**Product:** a ready-to-bind 3.5-inch FPV quadcopter on a four-cell battery (14.8 V), with digital video and satellite return-home.

**Who and why**
- A purchasing body buys for colleges and rescue services that train pilots. Trainees crash often, so spares must fit from several makes.
- Price weighs most in the award, mass second.

**Volume and price**
- 3,000 a year.
- Tender price up to €450 without battery; the video set takes about half.

**Targets**
- Mass without battery: 216 g.
- Carrying case: 250 × 250 × 75 mm inside, propellers and aerials fitted, battery off.
- Thrust: 4 N per rotor, in bursts of seconds.
- Hover: 10 minutes on an 850 mAh, 95 g pack.
- 150 N pushed up beneath any one motor leaves no permanent bend.
- Landings at 8 g with a 125 g pack and a 60 g action camera.
- No propeller in the flight camera's 155° picture; camera tilt 0 to 30°.
- Compass angle within 5° after a hard landing.
- Battery plug takes 30 N, push and pull.
- Propellers change in the field with one key.
- Dust and cut grass, 0 to 40 °C, no rain.

**Must fit**
- Control boards: M3, 20 mm square.
- Motors: M2 on a 9 mm circle.
- Propellers: 1.5 mm bore, two M2 screws 5 mm apart.
- Video unit: 30.5 × 32.5 × 14.5 mm, M1.6 on a 25.5 mm square. Its antenna is 59 mm long.
- Flight camera: 20 mm wide, two M2 threads each side, 6.2 mm apart.
- Radio aerial: 148 mm long.
- Action camera: 6 mm tongue on an M3 bolt.
- Battery: XT30 plug, 20 mm strap.

**Our shop and suppliers**
- Printing, moulding, casting, stamping, turning, milling, sheet routing, extrusion, bending, welding, die cutting, circuit boards, coating and assembly.

**Design reasoning**

### What the flying asks

The heaviest craft is about 234 g, plus a 125 g pack and a 60 g camera: 419 g, or 4.1 N. Four rotors at 4 N lift 3.9 times that. An 8 g landing puts 33 N on the ground contacts and 10 N under the pack. The severest case for the frame is 150 N beneath one motor.

### Keeping the blades out of the picture

A 155° picture reaches 77.5° to each side. With the camera's glass 82 mm ahead of the craft's middle, the motor positions decide whether a blade shows.

| Choice | Option | At the brief's limits | Result |
|---|---|---|---|
| Motor positions | 120 × 120 mm | blades show from 66° | out |
| | 135 × 135 mm | blades show from 62° | out |
| | 135 wide × 100 long | blades start at 79° | taken |
| Rotors | ring guards, 1.2 × 10 mm PC | 17 g more, 8% more rotor power in hover | out |
| | open | no extra mass | taken |
| Frame plate | woven carbon, 3 mm | about 25 g lighter, sheet several times dearer | out on price |
| | 7075, 2.5 mm | yields at 153 N | no margin |
| | 7075, 3 mm | yields at 220 N | taken |
| Soft fittings | printed | at 2 h a nose piece, 6,000 printer-hours a year | out |
| | moulded | minutes a piece | taken |

The H layout leaves 11 mm between front and rear discs. The tips pass 23 mm from the centreline, which sets the hull's width.

### One plate takes the knocks

The bottom plate and its four arms are one piece. An arm is weakest about 35.5 mm from the motor, where it is 10.5 mm wide: 150 × 35.5 / (10.5 × 3² / 6) = 340 MPa, against some 500 MPa at yield.

Carbon would bring the craft under 216 g. Price weighs more in the award, so I drew aluminium, 18 g over the target.

The top plate carries only the pack, so 2 mm phenolic laminate is enough: 10 N midway between posts 100 mm apart makes (10 × 100 / 4) / (21 × 2² / 6) = 18 MPa, against some 100 MPa at break. It also insulates round the live plug.

### Rotors at full throttle

- **Propeller:** 4 N from an 88.8 mm disc needs 65 W ideally (T^1.5 / √(2ρA)).
- **Motor:** a 3,100 rpm/V stator gives 3.1 mN m per ampere, so 0.037 N m at 12 A. At about 32,000 rpm that is 124 W, and the propeller may be as poor as 53% efficient. Direct drive suffices only if the propeller is that good, which the thrust test has to show, and with nothing in reserve.
- **Hover:** 0.81 N a rotor takes about 0.0075 N m, against 0.025 rated.
- **Bearings:** two shielded 2 × 5 × 2.5 mm ball bearings, 6.5 mm between centres. A clip under the lower one carries the lift.
- **Bell on shaft:** pressed 0.01 mm tight. I estimate 350 N to push it off, against 4 N of thrust.

### Filling a 22 mm hull

Camera, plug, boards and video unit lie in line. The 22 mm posts hold 3.2 mm of spacer, the 14.5 mm video unit and 4.3 mm for leads above it. The rear motor leads, 1.4 mm thick, pass under the unit.

The video antenna leans back, 40° above level. The craft then stands 68 mm high; upright, the antenna would reach 80 mm and miss the case.

### Soft ends: camera, plug and compass

Nose and tail are TPU, which gives in a crash, and slide over the posts.

- **Camera tilt:** the upper screws are the pivot and the lower ones run in arc slots, 0 to 35°. The 8.3 g camera asks at most 6.5 N mm in an 8 g landing (0.65 N × 10 mm). Two lower screws clamped at 50 N hold 186 N mm (2 × 50 × 0.3 × 6.2).
- **Action camera:** 60 g at 8 g is 4.7 N. Acting 30 mm above the lugs' roots, it stresses them to 1.2 MPa.
- **Plug:** its pins are soldered through an anti-spark board whose edges lie in grooves of the nose. 30 N over 36 mm² is 0.8 MPa.
- **Compass:** the satellite module sits some 130 mm behind the plug, in a holder hinged in the tail. Two toes on ledges stop it swinging up when its heel lands. Squeezed cheeks must hold the droop of holder and module, about 1 N mm (some 10 g × 11 mm), and five times that at full thrust (16 / 3.2 N). That asks 3.6 N a side (5 / (2 × 0.3 × 2.3)), to be measured on moulded cheeks once the TPU has crept. It folds down by hand for access.

### Pieces and how they are made

| Piece | Count | Material | Process and what it asks |
|---|---|---|---|
| Bottom plate | 1 | aluminium 7075-T6 | routed, tumbled, anodised; rounded inner corners |
| Top plate | 1 | phenolic laminate | routed |
| Battery pad | 1 | EPDM rubber | die-cut, adhesive back |
| Standoffs, pivot spacer | 4, 1 | aluminium 6061-T6 | turned, knurled, tapped, anodised |
| Video spacers | 4 | brass C360 | turned from finished bar |
| Nose cage, tail block, satellite holder, antenna socket | 1 each | TPU | moulded; drafted bores, cored thick walls |
| Wire covers | 4 | PC | extruded, sawn |
| Aerial clips | 2 | TPU | extruded, sawn |
| Motor bases, bells | 4 each | aluminium 7075-T6 | turned, milled, anodised |
| Motor shafts | 4 | stainless steel 420 | turned, hardened, ground |
| Propellers | 2 of each hand | PC | moulded, bore reamed |
| Speed and flight controllers | 1 each | FR4 | etched, reflowed |

Stators, magnet rings and bearings are bought, as are the video set, satellite module, receiver, aerials, plug, filter and capacitor.

### Power and leads

Four motors draw 48 A for seconds. The XT30 is rated 30 A, with 60 A peaks. Two 16 AWG leads run in a bow to the speed controller, so the floating board isn't pulled.

Three leads run along each arm under a clear cover. The camera's lead lies between the two boards. The satellite leads have a loop of slack for the holder's swing.

The radio aerial passes behind the rear motors. Straight and untied, its end caps would lie little over 1 mm from the bells: a knock could bend one on to a bell, which may cut the radio link or jam the rotor, and the craft falls. So each end is drawn back 3 mm and held by a TPU clip, glued to the rear edge of the arm. The cap clears the bell by 4 mm; the clip, whose upper jaw reaches under the bell's rim, by 2.2 mm.

There is no fuse, because a cut in flight is a crash. The radio disarms the drives, and pulling the plug isolates them.

### Building and repairing it

1. Balance the rotors, close the motors and screw them on from below.
2. Fit posts, stack screws and spacers, then the speed controller and video unit.
3. Slide the nose down its posts, and plug and filter into it from behind.
4. Lay the camera lead and close the stack.
5. Lower the assembled tail, plug in its leads, slide the aerial's clips on from the sides with glue, and stick on the wire covers.
6. Fit top plate, pad and propellers.

Four M3 screws open the hull. A motor needs four screws and three solder joints, once the hull is open and its wire cover is prised off.

### Against the brief

- **Mass 216 g:** missed. I estimate 234 g; the aluminium plate is the main cause. Before release, the buyer must be asked which to supply: this plate, or a carbon one that brings the craft to 234 − 25 = 209 g at a higher price. The carbon one has to be costed first, and its arms tried under 150 N and for ringing near hover speed.
- **Case:** met, 224 × 204 × 68 mm in 250 × 250 × 75 mm.
- **4 N per rotor:** to be tested; it takes the motor's full 12 A.
- **Hover 10 min:** missed by my estimate, with the video at full power. At 40% efficiency the rotors draw 4 A, which gives 10.2 min on 80% of the pack; the video unit's 12 W on top leaves 8.5 min. Before release, propeller and stator must be matched anew to reach 53% in hover: with 1 A for the video unit and the other electronics, 4 × 40/53 + 1 = 4.0 A, which gives 10.2 min. Whether so small a rotor gets there isn't shown, so the new pair must be timed in hover and also pass the 4 N test.
- **150 N beneath a motor:** met, 220 N at the arm's weakest section.
- **8 g landings:** to be tested.
- **Blades out of the picture:** to be tested, with 1.5° in hand at the glass.
- **Tilt 0 to 30°:** met, 0 to 35°.
- **Compass within 5°:** to be tested; I expect about 4°.
- **Plug 30 N:** to be tested on first mouldings.
- **Propeller change:** met, two screws and one key.
- **Dust, grass, 0 to 40 °C:** to be tested. The bearings are shielded, the boards open.
- **Fits:** met, all the listed patterns: boards 20 mm, motors 9 mm, propeller screws 5 mm, video unit 25.5 mm, camera screws 6.2 mm, action camera gap 6 mm, strap slots 21 mm.
- **Price:** not costed. The aluminium plate and the moulded fittings serve it. Pieces, moulds and assembly have to be costed before the tender, against the half of €450 that the video set leaves.

Weak spots still open:
- The speed controller can't shed full-throttle heat in still air. It relies on short bursts and the rotors' wash. Its temperature has to be measured through such bursts at 40 °C; if it overheats, it needs a heat sink.
- The arms ring at an estimated 280 Hz, which is 16,800 rpm, not far above hover at 14,400. With the 125 g pack and the action camera, hover rises to 32,000 × √(4.1 / 16) = 16,200 rpm, all but on it. The rematched propeller has to move hover off that speed at both weights, or the arms must be widened. Balanced rotors and soft board mounts must cover the rest, which a hover at full load has to show.

Before release, the radio's range has to be tested too, since the aerial's ends lie so near the aluminium.

Two changes aren't in the model yet: it still has the aluminium plate, on which the buyer has to decide, and the propeller and stator that are to be rematched.



design.py (build123d, millimetres) builds the pieces and their assembly, and ends with product, the parts list, where each made piece names the folder of its shop programs. Its other words: bodies: what moves as one, the first standing still; joins: how the copies of a body hold; joints: a tree, each at 0 in the pose drawn; holds_by: the pair that keeps a setting, or hand, or load; lifted: off the floor for this move; flexible: thin and springy; stops: copies that meet at the end of a range; cables: drawn only; order: each copy with the way it comes from, and how far; show: about six seconds of the product at work; in_place: wound, tied or threaded where it sits; carries: the load of its use; yearly: how many are made in a year; spec: the ratings, loads, sizes and flows of such a product; drives: what moves each axis; tools: tool points with their payload; balances: it walks, flies, swims or balances. Part 1 of 2:

FILE: design.py
"""3.5-inch H-frame FPV quadcopter, ready to bind. x to its right, y forward, z up.

Frame pieces are drawn from the middle of the bottom plate's underside, motor pieces from the motor's mounting face.
"""
from functools import cache
from math import atan2, copysign, cos, degrees, radians, sin, tan

from build123d import *


SIDES = (1, -1)
UP = (Align.CENTER, Align.CENTER, Align.MIN)
DOWN = (Align.CENTER, Align.CENTER, Align.MAX)

# Frame. Outlines are the right half, as (x, y, corner radius).
MOTOR_X, MOTOR_Y = 67.5, 50
BOTTOM_T, TOP_T, PAD_T = 3, 2, 2
STANDOFF_D, STANDOFF_L, STANDOFF_THREAD, STANDOFF_DRILL = 4.5, 22, 8, 2.5
STANDOFF_PLAIN = 3  # at each end of the knurl
ROOF_Z = BOTTOM_T + STANDOFF_L
FRONT_POST, REAR_POST, NOSE_SCREW = (17, 49), (12.5, -51), (14, 79.7)
M3_CLEAR, M2_CLEAR, M16_CLEAR, SPARE_HOLE = 3.2, 2.2, 1.8, 2
STACK_Y, STACK_PITCH, SPARE_STACK_Y = 15.2, 20, 23
VIDEO_Y, VIDEO_PITCH = -26, 25.5
MOTOR_PCD, MOTOR_PCD_WIDE, MOTOR_CLOCK, CLIP_HOLE = 9, 12, 51, 5
ARM = [(34, 50.7, 55), (54.5, 51.3, 20), (63.8, 59.7, 10), (78.6, 59.5, 3), (78.6, 55, 2), (76.3, 52.3, 2),
       (76.3, 41.2, 8.7), (65.3, 41.2, 8.7), (58.5, 43.9, 15), (17.6, 40, 11)]
NOSE_EDGE = [(3.5, 85.4, 15), (9.5, 83.7, 2), (11.5, 84.6, 2), (15, 84.6, 2), (17.2, 82, 2), (17.2, 68, 3), (14.6, 65.3, 1.5), (14.6, 57, 1.5)]
WAIST = [(17.6, 27, 2), (15.8, 23, 2), (15.8, 13, 2), (17.6, 9, 2), (17.6, -3, 2), (15.8, -7, 2), (15.8, -23, 2), (17.6, -27, 2)]
TAIL_EDGE = [(19.5, -55, 20), (10.5, -55, 8), (5, -52, 8)]
NOSE_WINDOW = [(0, 70.4, 1.2), (7.5, 66.5, 1.2), (7.5, 58.3, 1.2), (0, 54.4, 1.2)]
SIDE_WINDOW = [(2.6, 32.2, 1.2), (9.5, 31, 1.2), (10.4, 36, 3), (12.8, 41.6, 1.2), (9.7, 44.5, 3), (8, 51.3, 1.2), (2.6, 50.5, 1.2)]
VENT_D, VENT_RING, VENT_WEB = 8.6, (6.4, 9.6), 3.4
TOP_EDGE = [(11, 55, 3), (14, 53.3, 3), (19.5, 53.3, 3), (22.3, 48.5, 4), (14, 38, 8), (14, 26, 10), (18.5, 18, 8), (18.5, -18, 8),
            (14, -26, 10), (14, -46, 5), (16.6, -51.5, 3.5), (9.5, -57.3, 4)]
STRAP_SLOT_X, STRAP_SLOT = 14, (2.2, 21)
PAD_EDGE = [(6, 26.2, 1), (12.5, 19.5, 1), (12.5, -34.5, 1), (6, -41.2, 1)]
PAD_WINDOWS = [[(3.2, 24), (3.2, 5.7), (8.9, 11.2), (8.9, 18.5)],
               [(3.2, -1.3), (3.2, -8.4), (8.9, -13.9), (8.9, 4.2)],
               [(3.2, -15.4), (3.2, -38.8), (8.9, -33.3), (8.9, -20.9)]]
WINDOW_R = 0.8
COVER_L, COVER_W, COVER_H, COVER_WALL, COVER_AT, COVER_SKEW = 25, 6.2, 2.8, 0.8, (39, 47), 4

# Motor, 1504
BASE_T, LUG_R, BASE_WAIST, SCALLOP_R = 2.5, 1.9, 4.2, 2.2
GLUE_GAP, RING_PLAY, LEAD_IN, LEAD_ANGLE = 0.04, 0.02, 0.3, 30
STATOR_BORE, TUBE_H, TUBE_STEP_D, TUBE_RELIEF = 6.5, 9, 7, 4.2
TUBE_D = STATOR_BORE - GLUE_GAP
BEARING_D, BEARING_OD, BEARING_W = 2, 5, 2.5
BEARING_SEAT = BEARING_OD + 0.02  # bonded: a press fit would take up the play of so thin a bearing
BALL_D, BALL_PCD, BALLS = 0.8, 3.4, 7
STATOR_D, STATOR_H, STATOR_Z, TEETH = 15, 4, 4.6, 9
COIL_R, COIL_BUILD = (4.5, 6.6), 1.1
RING_OD, RING_ID, RING_H, AIR_GAP, POLES = 18.6, 17.6, 5, 0.25, 12
RING_Z = STATOR_Z + (STATOR_H - RING_H) / 2
BELL_RIM, BELL_BELLY, BELL_SHOULDER, BELL_CROWN = (9.9, 3.6), (10.65, 6.9), (9.1, 11.1), (7.2, 12.55)
BELL_SEAT_R, BELL_H, CEILING_Z, CEILING_R = 4.6, 13.3, 10.2, 8.4
SPOKE_W, SLOT_W, BELL_WINDOW_R, BELL_WINDOWS, BELL_CORNER = 0.8, 1.7, (4.5, 8.3), 5, 0.8
JOURNAL_D, SHAFT_PRESS_D, SHAFT_COLLAR_D, SPIGOT_D, SPIGOT_L, SHAFT_TAIL = 1.99, 2.01, 2.8, 1.48, 4, 1.6
PRESS_LEAD, PRESS_ANGLE = 0.6, 15
PUTTY_W, PUTTY_T, PUTTY_ARC = 1, 0.4, 25
CLIP_GROOVE_D, CLIP_T, CLIP_GROOVE_W = 1.5, 0.4, 0.45  # DIN 6799, 1.5
SHIM, END_PLAY = (2.05, 3, 0.2), 0.15  # the shim keeps the clip off the bearing's outer ring
CLIP_Z = -SHIM[2] - END_PLAY - CLIP_T

# Propeller, 3.5 x 2.5 inch, T-mount. Blade rows: radius, leading edge (y, z), trailing edge (y, z), thickness.
HUB_D, HUB_H, HUB_BORE, PROP_SCREWS, HUB_DRAFT, BLADES = 10, 5, 1.5, 5, 1, 3
BLADE = [(3.6, (2.6, 4.1), (-2.6, 0.9), 1.6), (8.5, (4.1, 4.7), (-4.2, 0.55), 1.6), (14, (4.7, 5.3), (-5.1, 0.5), 1.5),
         (20, (4.5, 5), (-5.1, 0.6), 1.4), (28, (3.7, 3.8), (-4.5, 0.7), 1.3), (36, (2.6, 3), (-4, 1), 1.2), (44.2, (1.1, 2.5), (-4.2, 1.3), 1.2)]
BLADE_EDGES, BLADE_CAMBER, HUB_CORE = (0.25, 0.6), 0.05, (2.4, 3.6)
GATE_AT, GATE_WELL = (2.5, 2.5), (1.9, 0.8)
AEROFOIL = [(0, 0), (0.08, 0.7), (0.25, 0.97), (0.5, 1), (0.75, 0.9), (1, 0)]  # along the chord, and how full the section is there
ROTOR_CLOCK = 40

# Nose cage. A cheek runs through side outlines (y, z) at three widths.
CAMERA_W, CAMERA_H, CAMERA_PIVOT, CAMERA_TILT, TILT_RANGE, CAMERA_SCREWS = 20, 21.2, (75.2, 19.7), 10, (0, 35), 6.2
CAMERA_BACK, CAMERA_FACE, LENS_FRONT, LENS_DROP, LENS_D, GLASS_D = -10.4, 2.4, 9.1, 1.1, 19.6, 14.2
CHEEK_X, CHEEK_SKIN, RECESS_X = 15.7, 1.6, 13.7
CHEEK = {10: [(55.3, 3), (83.3, 3), (84.3, 9.2), (82.8, 12), (83.2, 15.5), (84.5, 22), (74.6, 30.9), (62, 30.9), (55.3, 26.8)],
         12.7: [(56.5, 3), (81, 3), (81.3, 8.5), (81, 12), (82.8, 15.5), (84.5, 22), (74.4, 30.6), (63.5, 30.7), (56.5, 24.6)],
         CHEEK_X: [(60, 3), (77.6, 3), (77.6, 8), (77.6, 12.5), (80.6, 15.5), (81.7, 21), (72.4, 30.1), (65.2, 30.4), (60, 21)]}
CHEEK_RECESS = [(72.2, 26.4), (66.6, 26.5), (61.4, 20), (61.4, 11), (63.5, 8), (75.6, 8), (75.6, 11.6), (79, 13), (79.6, 17.6)]
CHEEK_POCKET = [(72.2, 26.4), (70.8, 24), (70.8, 13), (72.6, 11.2), (78, 11.2), (80.9, 13.4), (80.7, 16.4)]
CHEEK_NOTCH = [(63.6, 25.3), (61, 22), (56, 22), (56, 25.3)]
CAGE_FOOT = {3: [(10, 64), (14.6, 65), (17.2, 68), (17.2, 82), (15, 84.5), (10, 84)],
             5: [(10, 64), (14.6, 65), (17.2, 68), (17.2, 81.6), (15, 84), (10, 83.6)],
             8.2: [(10, 66), (14.6, 67), (15.5, 69), (15.5, 78), (14.2, 81), (10, 82)]}
CHIN = {3: (85.3, 83.5), 9.2: (88.1, 84.4)}  # front edge at the middle and at the cheek
CHIN_BACK, CHIN_BED_Z = 80, 7.4
CHIN_GUSSET, GUSSET_L = [(3, 4), (3, 4.6), (10, 11.6), (10, 4)], 2.8
CHEEK_REBATE, REBATE_Y = [(10, 24.5), (11.3, 23), (11.3, 13), (10, 11.6)], 81.8
BROW_FRONT = [(0, 34.2), (7.4, 34.2), (12, 30.3), (12, 28.4), (10, 28.4), (5.7, 31.9), (0, 31.9)]
BROW_SIDE = [(66, 28), (66, 30.7), (69.8, 34.2), (71.8, 34.2), (77.6, 28)]
CAGE_ROOF = [(55.3, 22), (55.3, 30.9), (66.4, 30.9), (66.4, 29.6), (62.6, 29.6), (60.4, 27), (60.4, 22)]
LUG_X, LUG_AT, LUG_RADIUS, LUG_HOLE, LUG_WEB_Z = (3, 9.1), (59.1, 40.3), 3.8, 3.2, 35.8
LUG_BUTTRESS = [(9, 27), (10.3, 29), (10.3, 34.7), (9, 36)]
LUG_FOOT = [(62.4, 30.5), (62.4, 34.7), (64.5, 33.9), (66.2, 30.5)]
SLEEVE_R, POST_BORE, CORE_DRAFT = 4.3, 4.9, 0.5
SLEEVE_WINDOW = [(17.6, 10), (17.6, 16), (21.6, 22), (23, 22), (23, 5), (21.6, 5)]
CAGE_BACK_Y, CAGE_WALL_X, CAGE_GAP_X = 46, 14, 7
CAGE_CORE, CAGE_CORE_Z = [(9, 48), (12.6, 48), (12.6, 53), (12.2, 58.4), (11, 58.4), (9, 56.2)], 16
ROOF_CORE, ROOF_CORE_Z = [(7.4, 48), (12.6, 48), (12.6, 53), (7.4, 53)], 21.4
PILOT_M2, PILOT_DEPTH = 1.6, 4.5

# Battery plug (XT30), anti-spark filter and capacitor
PLUG_W, PLUG_T, PLUG_H, PLUG_Y, PLUG_Z, PLUG_PINS = 10.2, 5.2, 12, 48.1, 19.6, 5
FILTER, FILTER_Y, PIN_TAIL, PIN_HOLE = (18, 14, 1.6), 48, 1.2, 2.1
CAP_D, CAP_L, CAP_Y, CAP_LEGS, LEG_D = 10, 12.5, 44.5, 5, 0.6
CAP_Z = BOTTOM_T + CAP_D / 2
CAP_JAW_X, CAP_JAW_Y, CAP_JAW_Z = 3, 53, 12.8
PLAY, GRIP, LIP = 0.15, 0.3, 0.6  # the TPU pieces' room round what lies in them, their squeeze on what they grip, and their barbs
ROUTED_PLAY = 0.3

# Stack
ESC_Z, ESC_T, FC_Z, FC_T, GROMMET_D, GROMMET_NECK, GROMMET_CAP = 6, 1.6, 12.6, 1, 6, 4, 1
GROMMET_MEET = (ESC_Z + ESC_T + FC_Z) / 2
THIN_NUT_H = 1.5
ESC_EDGE = [(6.5, 24, 1), (7.5, 17.5, 1), (11.6, 17.5, 0.5), (17.5, 12.4, 0.5), (15.2, 8.2, 1), (15.2, -8.2, 1), (17.5, -12.4, 0.5),
            (11.6, -17.5, 0.5), (7.5, -17.5, 1), (6.5, -19.5, 1)]
FC_EDGE = [(6.5, 15, 1), (8, 13.3, 1), (13.3, 13.3, 2.5), (13.3, -13.3, 2.5), (8, -13.3, 1), (6.5, -15, 1)]
PHASE_PADS = [(11.7, 15.2), (13.5, 13.6), (15.3, 12.05)]
BATTERY_PAD, BATTERY_HOLE, PHASE_HOLE = (3.6, 21.2), 2.5, 0.9
CAP_HOLE_Y, LEG_HOLE = 23.1, 0.8
SOCKET_H, SOCKET_MOUTH = 2.9, 2.6  # JST SH
ESC_SOCKET_Y, FC_SOCKET_Y, VIDEO_SOCKET_X, TAIL_SOCKET_Y, SOCKET_PITCH = -16.4, -11.8, 10.1, 10.6, 1

# Video transmitter
VIDEO_SIZE, VIDEO_LID, SPACER_D, SPACER_L, SPACER_BORE = (30.5, 32.5, 14.5), 1.8, 3, 3.2, M16_CLEAR
SPACER_SEAT = (3.05, 1)
VIDEO_RAIL, VIDEO_SEAM = (2, 20, 1.4), (23.4, 7, 0.2)
VIDEO_SLOT, SLOT_PITCH, SLOT_ROWS, SHORT_SLOTS = (5, 0.9), 2.6, [(1.6, 10), (-0.6, 4.2)], [(11, 9.1), (8.9, 3.4)]
VIDEO_HOLES = {1.4: (-8.9, 10.9), 1.1: (-10.4, 8.9), 0.5: (-10.5, 10.9), 1: (-10, 5.3)}
VIDEO_SOCKET_Z, FEED_PORT, CAMERA_PORT, PORT_H, PORT_BAY = 10.7, (2, -12), (-6.7, 11.5), 1.8, (8.4, 7)

# Tail block, antennas and satellite holder
TAIL_X, TAIL_FRONT_Y, TAIL_GAP_X, HOOD_X, HOOD_WALL, HOOD_GAP_X = 16.9, -47.4, 9.3, 13.1, 2, 8.1
TAIL_COLUMN = [(TAIL_GAP_X, TAIL_FRONT_Y), (15.2, TAIL_FRONT_Y), (TAIL_X, -49.2), (TAIL_X, -54), (HOOD_X, -58), (TAIL_GAP_X, -58)]
TAIL_CHEEK = [(-50, 3), (-50, 14), (-55, 14), (-58, 12), (-72.4, 12), (-76, 9), (-76, 5), (-74.2, 3)]
TAIL_STEP = {13: [(-54, 11.9), (-54, 22), (-58, 22), (-65.5, 14.6), (-65.5, 11.9)],
             15.3: [(-54, 11.9), (-54, 20.7), (-57.3, 20.7), (-62.9, 14), (-62.9, 11.9)]}
HOOD_Z, HOOD_BACK_Y = 12, -67.5
TAIL_CORE, TAIL_CORE_Z = [(10, -55.2), (12.3, -55.2), (12.3, -61.5), (10, -61.5)], 18
BAR_Y, BAR_Z, TAB_W, TAB_Y = (-68.4, -64), 5.2, 4.8, -59.8
AERIAL_AT, AERIAL_RISE, AERIAL_SCREWS = (-63.2, 20.3), 40, 12.4
SOCKET_FLANGE, STALK_SEAT, FEED_BORE = (15.8, 5.6, 4.5), 5.5, 2.8
AERIAL_STALK, AERIAL_COLLAR, AERIAL_CAP, AERIAL_L, AERIAL_SINK = 3.8, (6, 6.5), (17.4, 16.6, 17.6), 53.6, (4, 0.5)
DIPOLE_AT, DIPOLE_SPAN, DIPOLE_ROD, DIPOLE_CAP, DIPOLE_WINDOW = (-63.8, 7.7), 148, 1.7, (4.2, 11.4), 4.6
DIPOLE_BODY, WINDOW_GRIP = (DIPOLE_WINDOW + GRIP, 28, 2), 2  # the centre moulding with its cones, and the round part of each window
# Each end of the dipole is drawn back from its bell, in a clip on the arm's rear edge. The clip's outline is (y, z).
DIPOLE_BACK, AERIAL_CLIP_X, AERIAL_CLIP_L, AERIAL_CLIP_WALL = 3, 70.5, 5, 1.3
AERIAL_CLIP = [(-56.9, -1.4), (-56.9, 0), (-59.7, 0), (-59.7, BOTTOM_T), (-56.9, BOTTOM_T), (-56.9, 4.4), (-62.2, 4.4), (-64.6, 8), (-68.4, 6.6), (-63.5, -1.4)]
RECEIVER, RECEIVER_FRONT = (18, 10, 3), TAIL_FRONT_Y - 0.9
RECEIVER_AT = (RECEIVER_FRONT - RECEIVER[1] / 2, ROOF_Z - HOOD_WALL - RECEIVER[2])
HOLDER_W, HOLDER_PIVOT, HOLDER_SLOPE, HOLDER_RANGE = 24.6, (-72.2, 7), 43, (0, 60)
TOE_R, TOE_ARC, TOE_W, TOE_ROOT, ROOT_ARC = 5.9, 45, 6, 3.2, 90
LEDGE_Y = HOLDER_PIVOT[0] + TOE_ROOT + GRIP
PIVOT_HOLE, PIVOT_SQUEEZE = 4.6, 0.2
PIVOT_L = 2 * (TAIL_X - PIVOT_SQUEEZE)
HOLDER_SIDE = [(2.7, 8.5), (-3.4, 9), (-22, 8.7), (-23.6, 5.9), (-17.3, -2.3), (-4, -2.5), (-1.6, -3.6), (1.5, -3.6), (3.6, -1.5), (3.6, 1.5)]
HOLDER_DIP = [(-3.4, 10), (-3.4, 9), (-7.2, 5.8), (-14, 5.8), (-16.4, 8.8), (-16.4, 10)]
HOLDER_PLAN = [(12.3, 4), (12.3, -20.6), (9.6, -23.8)]
HOLDER_CHANNEL = [(5.5, -4.5), (5.5, -10), (9.3, -17.3), (9.3, -24)]
GPS_BOARD, GPS_PATCH, GPS_CAN, GPS_Y, GPS_Z, GPS_PLUG = (20, 1), (18, 2.5), (16, 2.4), -9.3, 6.3, (8, 5, SOCKET_H)

# Leads: 24 AWG silicone wire, 16 and 28 AWG thin-wall wire and two sizes of coaxial cable
MOTOR_LEAD, BATTERY_LEAD, WIRE, CAMERA_LEAD, PIGTAIL, BEND = 1.4, 2.4, 0.7, 2, 1.1, 3.3
LEAD_PITCH, BATTERY_LEAN = 1.45, 30
CAMERA_LANE = [(-5.7, 51, 15), (-5.7, 46, 15), (-6.3, 37, 10.1), (-5.4, 27, 10.1), (-5.4, 6, 10.1)]

M2_HEAD, M3_HEAD = (3.5, 1.3), (5.7, 1.65)  # ISO 7380 button heads


def both(points):
    """Points of the right side, and their twins on the left."""
    return [(side * x, *rest) for x, *rest in points for side in SIDES]


def whole(half):
    """A closed outline from its right half."""
    return half + [(-x, *rest) for x, *rest in reversed(half) if x]


def square(pitch, y=0):
    return both([(pitch / 2, y + way * pitch / 2) for way in SIDES])


def outline(points, plane=Plane.XY, radius=0):
    """A face through (u, v) or (u, v, corner radius)."""
    with BuildSketch() as sketch:
        with BuildLine():
            if radius or len(points[0]) == 3:
                FilletPolyline(*[p[:2] for p in points], radius=radius or [p[2] for p in points], close=True)
            else:
                Polyline(*points, close=True)
        make_face()
    face = sketch.face()
    return plane * (face if face.normal_at().Z > 0 else -face)


def side(points, x=0):
    """A side outline (y, z) at that x; it extrudes toward +x."""
    return outline(points, Plane.YZ.offset(x))


def turned(points):
    """A half section (r, z) to revolve about Z."""
    return outline(points, Plane.XZ)


def flare(length=LEAD_IN, angle=LEAD_ANGLE):
    """How far a lead-in of that length opens on each side."""
    return length * tan(radians(angle))


def cored(points, z, depth):
    """A drafted pocket from the face at z, up or down."""
    with BuildPart(mode=Mode.PRIVATE) as pocket:
        extrude(outline(points, Plane.XY.offset(z)), depth, taper=2 * CORE_DRAFT)
    return pocket.part


def post_bore(place):
    """A sleeve's bore, drafted: wide where the standoff enters, snug at the top."""
    with BuildPart(mode=Mode.PRIVATE) as bore:
        with Locations((*place, BOTTOM_T)):
            Cone(POST_BORE / 2, POST_BORE / 2 - flare(STANDOFF_L, CORE_DRAFT), STANDOFF_L, align=UP)
    return bore.part


def pad_windows():
    return [outline([(way * x, y) for x, y in window], radius=WINDOW_R) for window in PAD_WINDOWS for way in SIDES]


CORNERS = {"front right": (1, 1), "front left": (-1, 1), "rear left": (-1, -1), "rear right": (1, -1)}
MOTOR_PADS = [Pos(sx * MOTOR_X, sy * MOTOR_Y) * Rot(Z=sx * sy * MOTOR_CLOCK) for sx, sy in CORNERS.values()]
BOTTOM_HOLES = {M3_CLEAR: both([FRONT_POST, REAR_POST]) + square(STACK_PITCH, STACK_Y),
                M2_CLEAR: both([NOSE_SCREW]),
                SPARE_HOLE: square(STACK_PITCH, VIDEO_Y) + square(VIDEO_PITCH, SPARE_STACK_Y),
                M16_CLEAR: square(VIDEO_PITCH, VIDEO_Y)}
TOP_HOLES = {M3_CLEAR: both([FRONT_POST, REAR_POST])}


def make_bottom_plate():
    """One plate with four arms."""
    edge = NOSE_EDGE + ARM + WAIST + [(x, -y, r) for x, y, r in reversed(ARM)] + TAIL_EDGE
    with BuildPart() as plate:
        extrude(outline(whole(edge)), BOTTOM_T)
        for window in (whole(NOSE_WINDOW), SIDE_WINDOW, [(-x, y, r) for x, y, r in SIDE_WINDOW]):
            extrude(outline(window), BOTTOM_T, mode=Mode.SUBTRACT)
        with BuildSketch() as vent:
            with Locations((0, VIDEO_Y)):
                Circle(VENT_RING[1])
                Circle(VENT_RING[0], mode=Mode.SUBTRACT)
                Rectangle(VENT_WEB, 3 * VENT_RING[1], mode=Mode.SUBTRACT)
                Rectangle(3 * VENT_RING[1], VENT_WEB, mode=Mode.SUBTRACT)
                fillet(vent.vertices(), WINDOW_R)
                Circle(VENT_D / 2)
            with Locations(*MOTOR_PADS):
                Circle(CLIP_HOLE / 2)
                with PolarLocations((MOTOR_PCD + MOTOR_PCD_WIDE) / 4, 4):
                    SlotCenterToCenter((MOTOR_PCD_WIDE - MOTOR_PCD) / 2, M2_CLEAR)  # M2 on a 9 or 12 circle
            for d, places in BOTTOM_HOLES.items():
                with Locations(*places):
                    Circle(d / 2)
        extrude(amount=BOTTOM_T, mode=Mode.SUBTRACT)
        with Locations(*[(x, y, BOTTOM_T) for x, y in square(VIDEO_PITCH, VIDEO_Y)]):
            Cylinder(SPACER_SEAT[0] / 2, SPACER_SEAT[1], align=DOWN, mode=Mode.SUBTRACT)  # seats of the video spacers
    return plate.part


def make_top_plate():
    with BuildPart() as plate:
        extrude(outline(whole(TOP_EDGE)), TOP_T)
        for window in pad_windows():
            extrude(window, TOP_T, mode=Mode.SUBTRACT)
        with BuildSketch():
            with Locations(*both([(STRAP_SLOT_X, 0)])):
                RectangleRounded(*STRAP_SLOT, WINDOW_R)  # for a 20 battery strap
            with Locations((0, PLUG_Y)):
                RectangleRounded(PLUG_W + 2 * ROUTED_PLAY, PLUG_T + 2 * ROUTED_PLAY, WINDOW_R)  # XT30
            with Locations(*TOP_HOLES[M3_CLEAR]):
                Circle(M3_CLEAR / 2)
        extrude(amount=TOP_T, mode=Mode.SUBTRACT)
    return plate.part


def make_battery_pad():
    with BuildPart() as pad:
        extrude(outline(whole(PAD_EDGE)), PAD_T)
        for window in pad_windows():
            extrude(window, PAD_T, mode=Mode.SUBTRACT)
    return pad.part


def post(length):
    """Knurled, tapped M3 at both ends."""
    with BuildPart() as part:
        Cylinder(STANDOFF_D / 2, length, align=UP)
        chamfer(part.edges().filter_by(GeomType.CIRCLE), LEAD_IN)
        Cylinder(STANDOFF_DRILL / 2, length, align=UP, mode=Mode.SUBTRACT)
        with Locations((0, 0, 0), (0, 0, length - STANDOFF_THREAD)):
            Cylinder(3 / 2, STANDOFF_THREAD, align=UP, mode=Mode.SUBTRACT)
    return part.part


def make_standoff():
    return post(STANDOFF_L)


def make_pivot_spacer():
    """The holder's axle and the pivot screws' nut"""
    return post(PIVOT_L)


def make_video_spacer():
    """Its foot is bonded in a seat of the bottom plate."""
    bore, outside, foot = SPACER_BORE / 2, SPACER_D / 2, -SPACER_SEAT[1]
    with BuildPart() as spacer:
        revolve(turned([(bore + flare(), foot), (outside - flare(), foot), (outside, foot + LEAD_IN), (outside, SPACER_L), (bore, SPACER_L), (bore, foot + LEAD_IN)]), Axis.Z)
    return spacer.part


def cover_section():
    with BuildSketch() as section:
        RectangleRounded(COVER_W, 2 * COVER_H, 1.5 * COVER_WALL)
        RectangleRounded(COVER_W - 2 * COVER_WALL, 2 * (COVER_H - COVER_WALL), COVER_WALL / 2, mode=Mode.SUBTRACT)
        Rectangle(COVER_W, COVER_H, align=(Align.CENTER, Align.MIN), mode=Mode.INTERSECT)
    return section.face()


def make_wire_cover():
    """A clear channel over one motor's three leads."""
    with BuildPart() as cover:
        extrude(Plane.YZ * cover_section(), COVER_L / 2, both=True)
    return cover.part


def make_motor_base():
    """Four feet, and the tube that carries the stator outside and two MR52 bearings inside."""
    seat, relief, tube, step = BEARING_SEAT / 2, TUBE_RELIEF / 2, TUBE_D / 2, TUBE_STEP_D / 2
    with BuildPart() as base:
        with BuildSketch():
            Circle(MOTOR_PCD / 2 + LUG_R)
            Circle(tube, mode=Mode.SUBTRACT)
            with PolarLocations(BASE_WAIST + SCALLOP_R, 4, 45):
                Circle(SCALLOP_R, mode=Mode.SUBTRACT)
            with PolarLocations(MOTOR_PCD / 2, 4):
                Circle(2 / 2, mode=Mode.SUBTRACT)  # M2
        extrude(amount=BASE_T)
        revolve(turned([(seat + flare(), 0), (step, 0), (step, STATOR_Z), (tube, STATOR_Z), (tube, TUBE_H - LEAD_IN), (tube - flare(), TUBE_H),
                        (seat + flare(), TUBE_H), (seat, TUBE_H - LEAD_IN), (seat, TUBE_H - BEARING_W), (relief, TUBE_H - BEARING_W),
                        (relief, BEARING_W), (seat, BEARING_W), (seat, LEAD_IN)]), Axis.Z)
    return base.part


def bell_windows():
    """Five slots, and five wide windows between them."""
    with BuildSketch() as wide:
        Circle(BELL_WINDOW_R[1])
        Circle(BELL_WINDOW_R[0], mode=Mode.SUBTRACT)
        with PolarLocations(BELL_WINDOW_R[1], BELL_WINDOWS, -90):
            Rectangle(2 * BELL_WINDOW_R[1], SLOT_W + 2 * SPOKE_W, mode=Mode.SUBTRACT)
        fillet(wide.vertices(), BELL_CORNER)
        with PolarLocations(sum(BELL_WINDOW_R) / 2, BELL_WINDOWS, -90):
            SlotOverall(BELL_WINDOW_R[1] - BELL_WINDOW_R[0], SLOT_W)
    return wide.sketch


def make_motor_bell():
    hub, bore, stop = BEARING_D / 2, (RING_OD + RING_PLAY) / 2, RING_Z + RING_H
    with BuildPart() as bell:
        with BuildSketch(Plane.XZ):
            with BuildLine():
                ThreePointArc(BELL_RIM, BELL_BELLY, BELL_SHOULDER)
                ThreePointArc(BELL_SHOULDER, BELL_CROWN, (BELL_SEAT_R, BELL_H))
                Polyline((BELL_SEAT_R, BELL_H), (hub, BELL_H), (hub, CEILING_Z + LEAD_IN), (hub + flare(), CEILING_Z), (CEILING_R, CEILING_Z), (CEILING_R, stop),
                         (bore, stop), (bore, BELL_RIM[1] + LEAD_IN), (bore + flare(), BELL_RIM[1]), BELL_RIM)
            make_face()
        revolve(axis=Axis.Z)
        extrude(Pos(0, 0, CEILING_Z) * bell_windows(), BELL_H - CEILING_Z, mode=Mode.SUBTRACT)
        with PolarLocations(PROP_SCREWS / 2, 2, 90):
            Cylinder(2 / 2, BELL_H, align=UP, mode=Mode.SUBTRACT)  # M2, T-mount
    return bell.part


def press_seat():
    """The shaft's seat for the bell and its lead-in, as (r, z). 0.01 tight: 390 MPa in a hub that yields at 500, and 350 N to push it off."""
    r = SHAFT_PRESS_D / 2
    return [(r, CEILING_Z), (r, BELL_H - PRESS_LEAD), (r - flare(PRESS_LEAD, PRESS_ANGLE), BELL_H)]


def make_motor_shaft():
    """From below: clip groove, journal, collar, press seat for the bell, propeller spigot."""
    journal, groove, collar, spigot, top = JOURNAL_D / 2, CLIP_GROOVE_D / 2, SHAFT_COLLAR_D / 2, SPIGOT_D / 2, BELL_H + SPIGOT_L
    with BuildPart() as shaft:
        revolve(turned([(0, -SHAFT_TAIL), (journal - flare(), -SHAFT_TAIL), (journal, LEAD_IN - SHAFT_TAIL),
                        (journal, CLIP_Z), (groove, CLIP_Z), (groove, CLIP_Z + CLIP_GROOVE_W), (journal, CLIP_Z + CLIP_GROOVE_W),
                        (journal, TUBE_H), (collar, TUBE_H), (collar, CEILING_Z), *press_seat(),
                        (spigot, BELL_H), (spigot, top - LEAD_IN), (spigot - flare(), top), (0, top)]), Axis.Z)
    return shaft.part


def make_balancing_putty():
    """A dab under the flux ring; its size and place differ from rotor to rotor"""
    with BuildPart() as putty:
        with BuildSketch(Plane.XZ):
            with Locations((RING_OD / 2, 0)):
                Rectangle(PUTTY_W, PUTTY_T, align=(Align.MAX, Align.MAX))
        revolve(axis=Axis.Z, revolution_arc=PUTTY_ARC)
    return putty.part


def ring(bore, outside, height):
    with BuildPart() as part:
        Cylinder(outside / 2, height, align=UP)
        Hole(bore / 2)
    return part.part


def make_bearing_inner():
    with BuildPart() as inner:
        add(ring(BEARING_D, SHAFT_COLLAR_D + 0.1, BEARING_W))
        with Locations((0, 0, BEARING_W / 2)):
            Torus(BALL_PCD / 2, BALL_D / 2 + 0.02, mode=Mode.SUBTRACT)
    return inner.part


def make_bearing_outer():
    """Outer ring, with its balls behind two shields."""
    with BuildPart() as outer:
        add(ring(BALL_PCD + 0.6, BEARING_OD, BEARING_W))
        chamfer(outer.edges().filter_by(GeomType.CIRCLE).sort_by(SortBy.RADIUS)[-2:], 0.1)
        with Locations((0, 0, 0.15), (0, 0, BEARING_W - 0.3)):
            add(ring(SHAFT_COLLAR_D + 0.25, TUBE_RELIEF, 0.15))
        with Locations((0, 0, BEARING_W / 2)), PolarLocations(BALL_PCD / 2, BALLS):
            Sphere(BALL_D / 2)
    return outer.part


def make_shaft_shim():
    return ring(*SHIM)


def make_shaft_clip():
    with BuildPart() as clip:
        with BuildSketch():
            Circle(4 / 2)
            Circle(CLIP_GROOVE_D / 2, mode=Mode.SUBTRACT)
            Polygon((0, -0.55), (2.2, -1.1), (2.2, 1.1), (0, 0.55), align=None, mode=Mode.SUBTRACT)
        extrude(amount=CLIP_T)
    return clip.part


@cache
def make_stator_core():
    """Bonded 0.2 laminations under a green epoxy coat."""
    with BuildPart() as core:
        with BuildSketch():
            Circle(STATOR_D / 2)
            Circle(STATOR_D / 2 - 0.6, mode=Mode.SUBTRACT)
            with PolarLocations(STATOR_D / 2, TEETH, 180 / TEETH):
                Rectangle(2, 1.1, mode=Mode.SUBTRACT)  # slot mouths
            with PolarLocations(STATOR_D / 2 - 2, TEETH):
                Rectangle(3.4, 1.4)
            Circle(COIL_R[0] - 0.3)
            Circle(STATOR_BORE / 2, mode=Mode.SUBTRACT)
        extrude(amount=STATOR_H)
    return core.part


def make_winding():
    """Nine coils in delta, with their crossovers underneath."""
    with BuildPart() as coil:
        with BuildSketch(Plane.YZ.offset(COIL_R[0])):
            with Locations((0, STATOR_H / 2)):
                RectangleRounded(3, STATOR_H + 2 * COIL_BUILD, 1.2)
                Rectangle(1.4, STATOR_H, mode=Mode.SUBTRACT)
        extrude(amount=COIL_R[1] - COIL_R[0])
    with BuildPart() as winding:
        with PolarLocations(0, TEETH):
            add(coil.part)
        with Locations((0, 0, -COIL_BUILD + 0.2)):
            add(ring(2 * COIL_R[0] - 0.6, 2 * COIL_R[0] + 0.8, 0.6))
    return winding.part


def make_flux_ring():
    return ring(RING_ID, RING_OD, RING_H)


def make_magnet():
    """N52H arc."""
    with BuildPart() as magnet:
        with BuildSketch():
            Circle(RING_ID / 2)
            Circle(STATOR_D / 2 + AIR_GAP, mode=Mode.SUBTRACT)
            Rectangle(RING_ID, 3.4, align=(Align.MIN, Align.CENTER), mode=Mode.INTERSECT)
        extrude(amount=RING_H)
    return magnet.part


def camber_line(row, hand):
    """Points of a blade row from its leading edge back, each with half the thickness there."""
    r, (y0, z0), (y1, z1), thick = row
    return [(Vector(r, hand * (y0 + (y1 - y0) * f), z0 + (z1 - z0) * f + 4 * f * (1 - f) * BLADE_CAMBER * (y0 - y1)), (least + (thick - least) * full) / 2)
            for f, full in AEROFOIL for least in [BLADE_EDGES[f > 0.5]]]


def blade_section(row, hand):
    back, face = ([p + Vector(0, 0, way * half) for p, half in camber_line(row, hand)] for way in SIDES)
    with BuildLine() as section:
        Spline(*back)
        Line(back[-1], face[-1])
        Spline(*reversed(face))
        Line(face[0], back[0])
    return Face(section.wire())


def propeller(hand):
    """hand 1 turns anticlockwise seen from above."""
    with BuildPart() as blade:
        loft([blade_section(row, hand) for row in BLADE])
    with BuildPart() as prop:
        with BuildSketch():
            Circle(HUB_D / 2)
        extrude(amount=HUB_H, taper=HUB_DRAFT)
        with PolarLocations(0, BLADES):
            add(blade.part)
        Hole(HUB_BORE / 2)
        with PolarLocations(PROP_SCREWS / 2, 2, 90):
            Hole(M2_CLEAR / 2)
        with PolarLocations(PROP_SCREWS / 2 + 0.2, 2):
            Cone(HUB_CORE[0] / 2, HUB_CORE[0] / 2 - 0.1, HUB_CORE[1], align=UP, mode=Mode.SUBTRACT)  # cored from below
        with PolarLocations(0, 2), Locations(GATE_AT):
            # one well keeps the gate's vestige off the bell, and its twin keeps the balance
            Cone(GATE_WELL[0] / 2, GATE_WELL[0] / 2 - 0.1, GATE_WELL[1], align=UP, mode=Mode.SUBTRACT)
    return prop.part


def make_propeller_ccw():
    return propeller(1)


def make_propeller_cw():
    return propeller(-1)


def chin_section(z):
    middle, end = CHIN[z]
    x = CAMERA_W / 2 + 0.2
    with BuildSketch(Plane.XY.offset(z)) as section:
        with BuildLine():
            ThreePointArc((-x, end), (0, middle), (x, end))
            Polyline((x, end), (x, CHIN_BACK), (-x, CHIN_BACK), (-x, end))
        make_face()
    return section.sketch


CAMERA_PLACE = Pos(0, *CAMERA_PIVOT) * Rot(X=CAMERA_TILT)


def cage_cores():
    """They hollow the wall beside the standoff, from below and from above."""
    return [cored(CAGE_CORE, BOTTOM_T, CAGE_CORE_Z - BOTTOM_T), cored(ROOF_CORE, ROOF_Z, ROOF_CORE_Z - ROOF_Z)]


def make_nose_cage():
    """Camera cage, action camera lugs, plug seat and the sleeves on the front standoffs. 95A TPU."""
    inner = CAMERA_W / 2
    with BuildPart() as cage:
        # right cheek with its foot
        loft([side(points, x) for x, points in CHEEK.items()], ruled=True)
        extrude(side(CHEEK_RECESS, RECESS_X), 3, mode=Mode.SUBTRACT)
        extrude(side(CHEEK_POCKET, inner + CHEEK_SKIN), 5, mode=Mode.SUBTRACT)
        extrude(side(CHEEK_NOTCH, RECESS_X), 3, mode=Mode.SUBTRACT)
        extrude(outline(CHEEK_REBATE, Plane.XZ.offset(-REBATE_Y)), -4, mode=Mode.SUBTRACT)
        loft([outline(points, Plane.XY.offset(z)) for z, points in CAGE_FOOT.items()], ruled=True)
        with BuildSketch(Plane.YZ.offset(inner)):
            with Locations(CAMERA_PIVOT):
                Circle(M2_CLEAR / 2)
                SlotArc(Edge.make_circle(CAMERA_SCREWS, start_angle=TILT_RANGE[0] - 89, end_angle=TILT_RANGE[1] - 91), M2_CLEAR)
        extrude(amount=CHEEK_SKIN, mode=Mode.SUBTRACT)
        with Locations((*NOSE_SCREW, BOTTOM_T)):
            Cylinder(PILOT_M2 / 2, PILOT_DEPTH, align=UP, mode=Mode.SUBTRACT)
        # wall and sleeve
        with BuildSketch(Plane.XY.offset(BOTTOM_T)):
            Polygon((CAGE_GAP_X, CAGE_BACK_Y), (FRONT_POST[0], CAGE_BACK_Y), (FRONT_POST[0], FRONT_POST[1] + SLEEVE_R), (CAGE_WALL_X, 55), (CAGE_WALL_X, 60),
                    (inner, 60), (CAGE_GAP_X, 57), align=None)
            with Locations(FRONT_POST):
                Circle(SLEEVE_R)
        extrude(amount=STANDOFF_L)
        add([post_bore(FRONT_POST), *cage_cores()], mode=Mode.SUBTRACT)
        extrude(outline(SLEEVE_WINDOW, Plane.XZ.offset(-FRONT_POST[1])), SLEEVE_R + 1, both=True, mode=Mode.SUBTRACT)
        # roof and lug
        extrude(side(CAGE_ROOF), inner)
        with BuildPart():
            extrude(outline(BROW_FRONT, Plane.XZ.offset(-BROW_SIDE[0][0])), -12)
            extrude(side(BROW_SIDE), CHEEK_X, mode=Mode.INTERSECT)
        with BuildPart() as lug:
            with BuildSketch(Plane.YZ.offset(LUG_X[0])):
                with Locations(LUG_AT):
                    Circle(LUG_RADIUS)
                    Rectangle(2 * LUG_RADIUS, LUG_AT[1] - CAGE_ROOF[3][1], align=(Align.CENTER, Align.MAX))
            extrude(amount=LUG_X[1] - LUG_X[0])
            chamfer([e for e in lug.edges().filter_by(Axis.X, reverse=True) if e.center().Z > LUG_WEB_Z - 3], 0.4)
            with BuildSketch(Plane.YZ):
                with Locations(LUG_AT):
                    RectangleRounded(LUG_HOLE, LUG_HOLE, 1)  # M3 hinge bolt
            extrude(amount=CHEEK_X, mode=Mode.SUBTRACT)
        with Locations((0, LUG_AT[0], LUG_WEB_Z)):
            Box(LUG_X[0] + 1, 2 * LUG_RADIUS - 1, LUG_WEB_Z - CAGE_ROOF[1][1], align=(Align.MIN, Align.CENTER, Align.MAX))
        extrude(outline(LUG_BUTTRESS, Plane.XZ.offset(-LUG_AT[0])), LUG_RADIUS - 1, both=True)
        extrude(side(LUG_FOOT, LUG_X[0] + 0.4), LUG_X[1] - LUG_X[0] - 0.8)
        # plug seat, and the groove that the filter slides into from behind
        with Locations((0, CAGE_BACK_Y, PLUG_Z)):
            Box(CAGE_GAP_X, 10, ROOF_Z - PLUG_Z, align=(Align.MIN,) * 3)
        with Locations((0, PLUG_Y, PLUG_Z)):
            Box(PLUG_W + 2 * PLAY, PLUG_T + 2 * PLAY, PLUG_H, align=UP, mode=Mode.SUBTRACT)
        with Locations((0, FILTER_Y, PLUG_Z)):
            Box(FILTER[0] + 2 * PLAY, FILTER[1] + 2 * PLAY, FILTER[2] + PLAY, align=DOWN, mode=Mode.SUBTRACT)
        # jaw that holds the capacitor down, so that its legs don't shake
        with BuildSketch(Plane.XZ.offset(-CAGE_BACK_Y)):
            with Locations((CAP_JAW_X, CAP_Z)):
                Rectangle(CAGE_GAP_X - CAP_JAW_X, CAP_JAW_Z - CAP_Z, align=(Align.MIN, Align.MIN))
            with Locations((0, CAP_Z)):
                Circle((CAP_D - GRIP) / 2, mode=Mode.SUBTRACT)
        extrude(amount=CAGE_BACK_Y - CAP_JAW_Y)
        mirror(about=Plane.YZ)
        # chin
        with BuildPart():
            loft([chin_section(z) for z in CHIN], ruled=True)
            extrude(side([(CHIN_BACK - 1, 4), (85, CHIN_BED_Z), (86.6, 9.3), (CHIN_BACK - 1, 9.3)]), CHEEK_X, both=True, mode=Mode.SUBTRACT)
        for way in SIDES:
            extrude(outline([(way * x, z) for x, z in CHIN_GUSSET], Plane.XZ.offset(-CHIN_BACK)), -GUSSET_L)
    return cage.part


def make_camera():
    """Digital flight camera, about its upper screws; it looks along +y."""
    with BuildPart() as camera:
        with BuildSketch(Plane.XZ.offset(-CAMERA_FACE)) as front:
            with Locations((0, -LENS_DROP)):
                Rectangle(CAMERA_W, CAMERA_H)
            chamfer(front.vertices(), 3)
        extrude(amount=CAMERA_FACE - CAMERA_BACK)
        with BuildSketch(Plane.XZ.offset(-CAMERA_FACE)):
            with Locations((0, -LENS_DROP)):
                Circle(LENS_D / 2)
        extrude(amount=CAMERA_FACE - LENS_FRONT)
        with Locations(Pos(0, LENS_FRONT, -LENS_DROP) * Rot(X=-90)):
            Cone(GLASS_D / 2 + 0.6, LENS_D / 2 - 1.4, 2, align=DOWN, mode=Mode.SUBTRACT)
            Cylinder(GLASS_D / 2, 3, align=DOWN, mode=Mode.SUBTRACT)
            with PolarLocations(LENS_D / 2, 4, 45):
                Box(5, 8, 1.1, align=DOWN, mode=Mode.SUBTRACT)  # the hood is cut back at the corners of its field
        with Locations(*[Pos(way * CAMERA_W / 2, 0, z) * Rot(Y=way * 90) for way in SIDES for z in (0, -CAMERA_SCREWS)]):
            Hole(2 / 2, 3)  # M2
    return camera.part


def make_camera_glass():
    with BuildPart() as glass:
        with BuildSketch(Plane.XZ):
            with BuildLine():
                Polyline((0, 1.8), (0, 0), (GLASS_D / 2, 0), (GLASS_D / 2, 1))
                TangentArc((0, 1.8), (GLASS_D / 2, 1), tangent=(1, 0))
            make_face()
        revolve(axis=Axis.Z)
    return glass.part


def make_battery_plug():
    """XT30 shroud, keyed by two chamfers."""
    with BuildPart() as plug:
        with BuildSketch() as section:
            Rectangle(PLUG_W, PLUG_T)
            chamfer(section.vertices().group_by(Axis.X)[0], 1.4)
            fillet(section.vertices(), 0.7)
        extrude(amount=PLUG_H)
        with BuildSketch(Plane.XY.offset(PLUG_H)):
            add(section.sketch)
            offset(amount=-0.5)
        extrude(amount=-6, mode=Mode.SUBTRACT)
        with GridLocations(PLUG_PINS, 0, 2, 1):
            Hole(2 / 2)
    return plug.part


def make_plug_pin():
    """Its tail passes through the filter's board and is soldered underneath."""
    with BuildPart() as pin:
        Cylinder(2 / 2, PLUG_H - 1, align=UP)
        Cylinder(2 / 2, FILTER[2] + PIN_TAIL, align=DOWN)
        fillet(pin.edges().sort_by(Axis.Z)[-1], 0.7)
    return pin.part


def make_spark_filter():
    """Soft-start board under the plug: its transistor and clamp diode hang below. Its edges lie in the cage's grooves, which take the plug's push and pull."""
    with BuildPart() as board:
        Box(*FILTER, align=DOWN)
        with Locations((0, 4.7, -FILTER[2])), GridLocations(6.4, 0, 2, 1):
            Box(5, 4, 1, align=DOWN)
        with Locations((0, PLUG_Y - FILTER_Y)), GridLocations(PLUG_PINS, 0, 2, 1):
            Hole(PIN_HOLE / 2)  # plated, for the XT30's pins
    return board.part


def make_capacitor():
    """Lies along +y; its legs are bent down through the battery lands."""
    reach = CAP_Y - STACK_Y - CAP_HOLE_Y
    with BuildPart() as can:
        with BuildSketch(Plane.XZ):
            Circle(CAP_D / 2)
        extrude(amount=-CAP_L)
        fillet(can.edges().filter_by(GeomType.CIRCLE), 0.6)
        for x in (CAP_LEGS / 2, -CAP_LEGS / 2):
            with BuildLine(Plane.YZ.offset(x)) as leg:
                FilletPolyline((0, 0), (-reach, 0), (-reach, -ESC_T - 1), radius=0.4)
            with BuildSketch(Plane.XZ):
                with Locations((x, 0)):
                    Circle(LEG_D / 2)
            sweep(path=leg.wire())
    return can.part


def stack_board(edge, thickness):
    with BuildPart() as board:
        extrude(outline(whole(edge)), thickness)
        with Locations(*square(STACK_PITCH)):
            Hole(GROMMET_NECK / 2)
    return board.part


def make_speed_controller():
    with BuildPart() as board:
        add(stack_board(ESC_EDGE, ESC_T))
        with Locations(*both([BATTERY_PAD])):
            Hole(BATTERY_HOLE / 2)  # for the 16 AWG leads
        with Locations(*both([(CAP_LEGS / 2, CAP_HOLE_Y)])):
            Hole(LEG_HOLE / 2)
    return board.part


def make_flight_controller():
    """The corner holes are closed, where slits would leave slivers"""
    return stack_board(FC_EDGE, FC_T)


def grommet(below, board, above):
    """As the stack nuts squeeze it, by a tenth."""
    with BuildPart() as part:
        r, neck = GROMMET_D / 2, GROMMET_NECK / 2
        revolve(turned([(1.5, -below), (r, -below), (r, 0), (neck, 0), (neck, board), (r, board), (r, board + above), (1.5, board + above)]), Axis.Z)
    return part.part


def make_lower_grommet():
    return grommet(ESC_Z - BOTTOM_T - THIN_NUT_H, ESC_T, GROMMET_MEET - ESC_Z - ESC_T)

def make_upper_grommet():
    return grommet(FC_Z - GROMMET_MEET, FC_T, GROMMET_CAP)


def make_video_case():
    """Slotted aluminium case, tapped M1.6 from below."""
    w, l, h = VIDEO_SIZE
    with BuildPart() as case:
        with BuildSketch():
            RectangleRounded(w, l, 2)
        extrude(amount=h - VIDEO_LID)
        with Locations(*both([((w - VIDEO_RAIL[0]) / 2, 0, h - VIDEO_LID)])):
            Box(*VIDEO_RAIL, align=UP)
        chamfer(case.edges().filter_by(Axis.Y).group_by(Axis.Z)[-1], 0.6)
        for face in (Plane.YZ.offset(w / 2), Plane.YZ.offset(-w / 2), Plane.XZ.offset(l / 2)):
            with BuildSketch(face):
                with Locations(*SLOT_ROWS), GridLocations(SLOT_PITCH, 0, 7, 1):
                    SlotOverall(*VIDEO_SLOT, rotation=45)
                with Locations(*SHORT_SLOTS):
                    SlotOverall(VIDEO_SLOT[0] / 2, VIDEO_SLOT[1], rotation=45)
                for d, place in VIDEO_HOLES.items():
                    with Locations(place):
                        Circle(d / 2)
            extrude(amount=0.8, both=True, mode=Mode.SUBTRACT)
        with Locations(*both([(w / 2, 0)])):
            Box(3, 20, 1.2, align=UP, mode=Mode.SUBTRACT)
            with GridLocations(0, VIDEO_SEAM[0], 1, 2):
                Box(2 * VIDEO_SEAM[2], VIDEO_SEAM[2], VIDEO_SEAM[1], align=UP, mode=Mode.SUBTRACT)
        with Locations((0, l / 2, VIDEO_SOCKET_Z)):
            Box(8.2, 2, SOCKET_H, mode=Mode.SUBTRACT)  # harness socket
        with Locations(*both([(*FEED_PORT, h - VIDEO_LID)])):
            Cylinder(2.2 / 2, PORT_H, align=UP)  # two U.FL sockets with the antenna's plugs
        with Locations((*CAMERA_PORT, h - VIDEO_LID)):
            Box(7, 3, PORT_H, align=UP)  # socket with the camera's plug
        with Locations(*square(VIDEO_PITCH)):
            Cylinder(1.6 / 2, 5, align=UP, mode=Mode.SUBTRACT)
    return case.part


def make_video_lid():
    """With its four corner screws."""
    w, l, _ = VIDEO_SIZE
    with BuildPart() as lid:
        with BuildSketch():
            RectangleRounded(w, l, 2)
        extrude(amount=VIDEO_LID)
        chamfer(lid.edges().group_by(Axis.Z)[-1], 0.5)
        with Locations(*both([(w / 2, 0)])):
            Box(2 * VIDEO_RAIL[0], VIDEO_RAIL[1], VIDEO_LID, align=UP, mode=Mode.SUBTRACT)
        with Locations((0, -l / 2), (CAMERA_PORT[0], l / 2)):
            Box(PORT_BAY[0], 2 * PORT_BAY[1], VIDEO_LID, align=UP, mode=Mode.SUBTRACT)  # antenna and camera are plugged in from above
        with Locations(*[(x, y, VIDEO_LID) for x, y in square(VIDEO_PITCH)]):
            Cone(1.5, 1.1, 0.5, align=UP)
            with Locations((0, 0, 0.5)), PolarLocations(0, 2, 0, 180):
                Box(1.4, 0.4, 0.4, align=DOWN, mode=Mode.SUBTRACT)
    return lid.part


AERIAL_PLACE = Pos(0, *AERIAL_AT) * Rot(X=90 - AERIAL_RISE)
HOLDER_PLACE = Pos(0, *HOLDER_PIVOT) * Rot(X=HOLDER_SLOPE)


def hood_side(inset, front):
    """The hood's side outline; its sloping face is square to the antenna."""
    y, z = AERIAL_AT[0] + inset * cos(radians(AERIAL_RISE)), AERIAL_AT[1] - inset * sin(radians(AERIAL_RISE))
    lean, top, back = sin(radians(AERIAL_RISE)) / cos(radians(AERIAL_RISE)), ROOF_Z - inset, HOOD_BACK_Y + inset
    return [(front, HOOD_Z), (front, top), (y + (top - z) * lean, top), (back, z + (back - y) / lean), (back, HOOD_Z)]


def receiver_room():
    """Two grooves under the hood, each with a barb at its mouth"""
    x, rear = (RECEIVER[0] - GRIP) / 2, RECEIVER_FRONT - RECEIVER[1]
    half = [(x, rear), (x, RECEIVER_FRONT), (x - LIP, RECEIVER_FRONT), (x - LIP, TAIL_FRONT_Y - LIP), (x, TAIL_FRONT_Y)]
    return outline(whole(half), Plane.XY.offset(RECEIVER_AT[1]))


def tail_core():
    """It hollows the hood's side from below."""
    return cored(TAIL_CORE, BOTTOM_T, TAIL_CORE_Z - BOTTOM_T)


def cheek_holes():
    """Through the right cheek: the pivot's hole, and the dipole's window, round inside and square outside."""
    with BuildPart(mode=Mode.PRIVATE) as holes:
        with BuildSketch(Plane.YZ.offset(HOLDER_W / 2)):
            with Locations(HOLDER_PIVOT):
                Circle(PIVOT_HOLE / 2)
        extrude(amount=TAIL_X)
        with BuildSketch(Plane.YZ.offset(HOLDER_W / 2 - TOE_W)):
            with Locations(DIPOLE_AT):
                Circle(DIPOLE_WINDOW / 2)
        extrude(amount=TOE_W + WINDOW_GRIP)
        with BuildSketch(Plane.YZ.offset(HOLDER_W / 2 + WINDOW_GRIP)):
            with Locations(DIPOLE_AT):
                RectangleRounded(DIPOLE_WINDOW + PLAY, DIPOLE_WINDOW + PLAY, WINDOW_R)
        extrude(amount=TAIL_X)
    return holes.part


def make_tail_block():
    """Sleeves on the rear standoffs, antenna hood and the holder's cheeks. 95A TPU."""
    with BuildPart() as tail:
        extrude(outline(TAIL_COLUMN, Plane.XY.offset(BOTTOM_T)), STANDOFF_L)
        with BuildPart() as cheek:
            extrude(side(TAIL_CHEEK, HOLDER_W / 2), TAIL_X - HOLDER_W / 2)
            chamfer([e for e in cheek.edges().group_by(Axis.X)[-1] if e.center().Y < REAR_POST[1] - 4 and e.center().Z > BOTTOM_T + 0.1], 0.8)
        extrude(side(hood_side(0, TAIL_FRONT_Y)), HOOD_X)
        loft([side(points, x) for x, points in TAIL_STEP.items()], ruled=True)
        extrude(side(hood_side(HOOD_WALL, TAIL_FRONT_Y)), HOOD_GAP_X, mode=Mode.SUBTRACT)
        add([post_bore(REAR_POST), tail_core()], mode=Mode.SUBTRACT)
        extrude(receiver_room(), RECEIVER[2], mode=Mode.SUBTRACT)
        # the bar with its tab under the dipole, and at its end the ledge that a toe of the holder bears on
        with BuildSketch(Plane.XY.offset(BOTTOM_T)):
            Polygon((0, BAR_Y[0]), (HOLDER_W / 2, BAR_Y[0]), (HOLDER_W / 2, BAR_Y[1]), (TAB_W / 2, BAR_Y[1]), (TAB_W / 2, TAB_Y), (0, TAB_Y), align=None)
        extrude(amount=BAR_Z - BOTTOM_T)
        with Locations((HOLDER_W / 2, LEDGE_Y, BOTTOM_T)):
            Box(TOE_W, BAR_Y[1] - LEDGE_Y, HOLDER_PIVOT[1] - BOTTOM_T, align=(Align.MAX, Align.MIN, Align.MIN))
        add(cheek_holes(), mode=Mode.SUBTRACT)
        with Locations(AERIAL_PLACE):
            Hole(AERIAL_COLLAR[0] / 2 + PLAY, HOOD_WALL + 0.1)
            with Locations((AERIAL_SCREWS / 2, 0)):
                CounterBoreHole(M2_CLEAR / 2, AERIAL_SINK[0] / 2, AERIAL_SINK[1], HOOD_WALL + 0.1)
        mirror(about=Plane.YZ)
    return tail.part


def make_antenna_socket():
    """A collar through the hood that grips the antenna's stalk, on a flange behind it. 95A TPU."""
    collar, top, grip = AERIAL_COLLAR[0] / 2, AERIAL_COLLAR[1], (AERIAL_STALK - GRIP) / 2
    with BuildPart() as socket:
        with BuildSketch(Plane.XY.offset(-HOOD_WALL)):
            SlotOverall(*SOCKET_FLANGE[:2])
            with GridLocations(AERIAL_SCREWS, 0, 2, 1):
                Circle(PILOT_M2 / 2, mode=Mode.SUBTRACT)
        extrude(amount=-SOCKET_FLANGE[2])
        with Locations((0, 0, -HOOD_WALL)):
            Cone(collar, collar - flare(top + HOOD_WALL, CORE_DRAFT), top + HOOD_WALL, align=UP)
        chamfer(socket.edges().sort_by(Axis.Z)[-1], LEAD_IN)
        revolve(turned([(0, top), (grip + LEAD_IN, top), (grip, top - 2 * LEAD_IN), (grip, -STALK_SEAT), (0, -STALK_SEAT)]), Axis.Z, mode=Mode.SUBTRACT)
        Hole(FEED_BORE / 2)
    return socket.part


def make_video_antenna():
    """Its two coaxial feeds leave the foot of the stalk."""
    low, high, length = AERIAL_CAP
    foot, stalk, collar = AERIAL_L - length, AERIAL_STALK / 2, AERIAL_COLLAR[0] / 2
    with BuildPart() as antenna:
        with BuildSketch(Plane.XZ):
            with BuildLine():
                Polyline((collar, foot - 4), (stalk, foot - 4), (stalk, -STALK_SEAT), (0, -STALK_SEAT), (0, AERIAL_L), (high / 2 - 0.4, AERIAL_L),
                         (high / 2, AERIAL_L - 0.4), (low / 2, foot), (low / 2 - 0.6, foot - 0.5))
                RadiusArc((low / 2 - 0.6, foot - 0.5), (collar, foot - 4), -6)
            make_face()
        revolve(axis=Axis.Z)
        with Locations((0, 0, AERIAL_L - 5)), PolarLocations(high / 2 + 0.2, 2, 90):
            Cylinder(1.3, 6, align=UP, mode=Mode.SUBTRACT)  # notches of the cap's clips
    return antenna.part


def make_dipole():
    """Half a wave at 915 MHz. Its caps pass freely through the tail's windows, which both grip its thicker middle."""
    (d, cap), (body, length, cone) = DIPOLE_CAP, DIPOLE_BODY
    root, end, tip = length / 2, (DIPOLE_SPAN - cap) / 2, DIPOLE_ROD / 4  # the cones' tips lie inside the rods
    lean = degrees(atan2(DIPOLE_BACK, end - root))
    with BuildPart() as dipole:
        revolve(turned([(0, -root - cone), (tip, -root - cone), (body / 2, -root), (body / 2, root), (tip, root + cone), (0, root + cone)]), Axis.Z)
        with Locations(*[Pos(0, -DIPOLE_BACK / 2, way * (root + end) / 2) * Rot(X=way * lean) for way in SIDES]):
            Cylinder(DIPOLE_ROD / 2, end - root)
        with Locations(*[(0, -DIPOLE_BACK, way * end) for way in SIDES]):
            Cylinder(d / 2, cap)
        ends = dipole.edges().filter_by(GeomType.CIRCLE).group_by(Axis.Z)
        fillet(ends[0] + ends[-1], 1.4)
    return dipole.part


def make_aerial_clip():
    """An eye for one end of the dipole, and two jaws on the bottom plate's edge."""
    with BuildPart() as clip:
        extrude(side(AERIAL_CLIP), AERIAL_CLIP_L / 2, both=True)
        with Locations(Pos(0, DIPOLE_AT[0] - DIPOLE_BACK, DIPOLE_AT[1]) * Rot(Y=90)):
            Cylinder(DIPOLE_CAP[0] / 2 + AERIAL_CLIP_WALL, AERIAL_CLIP_L)
            Cylinder((DIPOLE_CAP[0] - GRIP) / 2, AERIAL_CLIP_L, mode=Mode.SUBTRACT)
    return clip.part


def make_receiver():
    """A board in heat-shrink sleeve"""
    with BuildPart() as receiver:
        Box(*RECEIVER, align=UP)
        fillet(receiver.edges().filter_by(Axis.Z), 0.3)
    return receiver.part
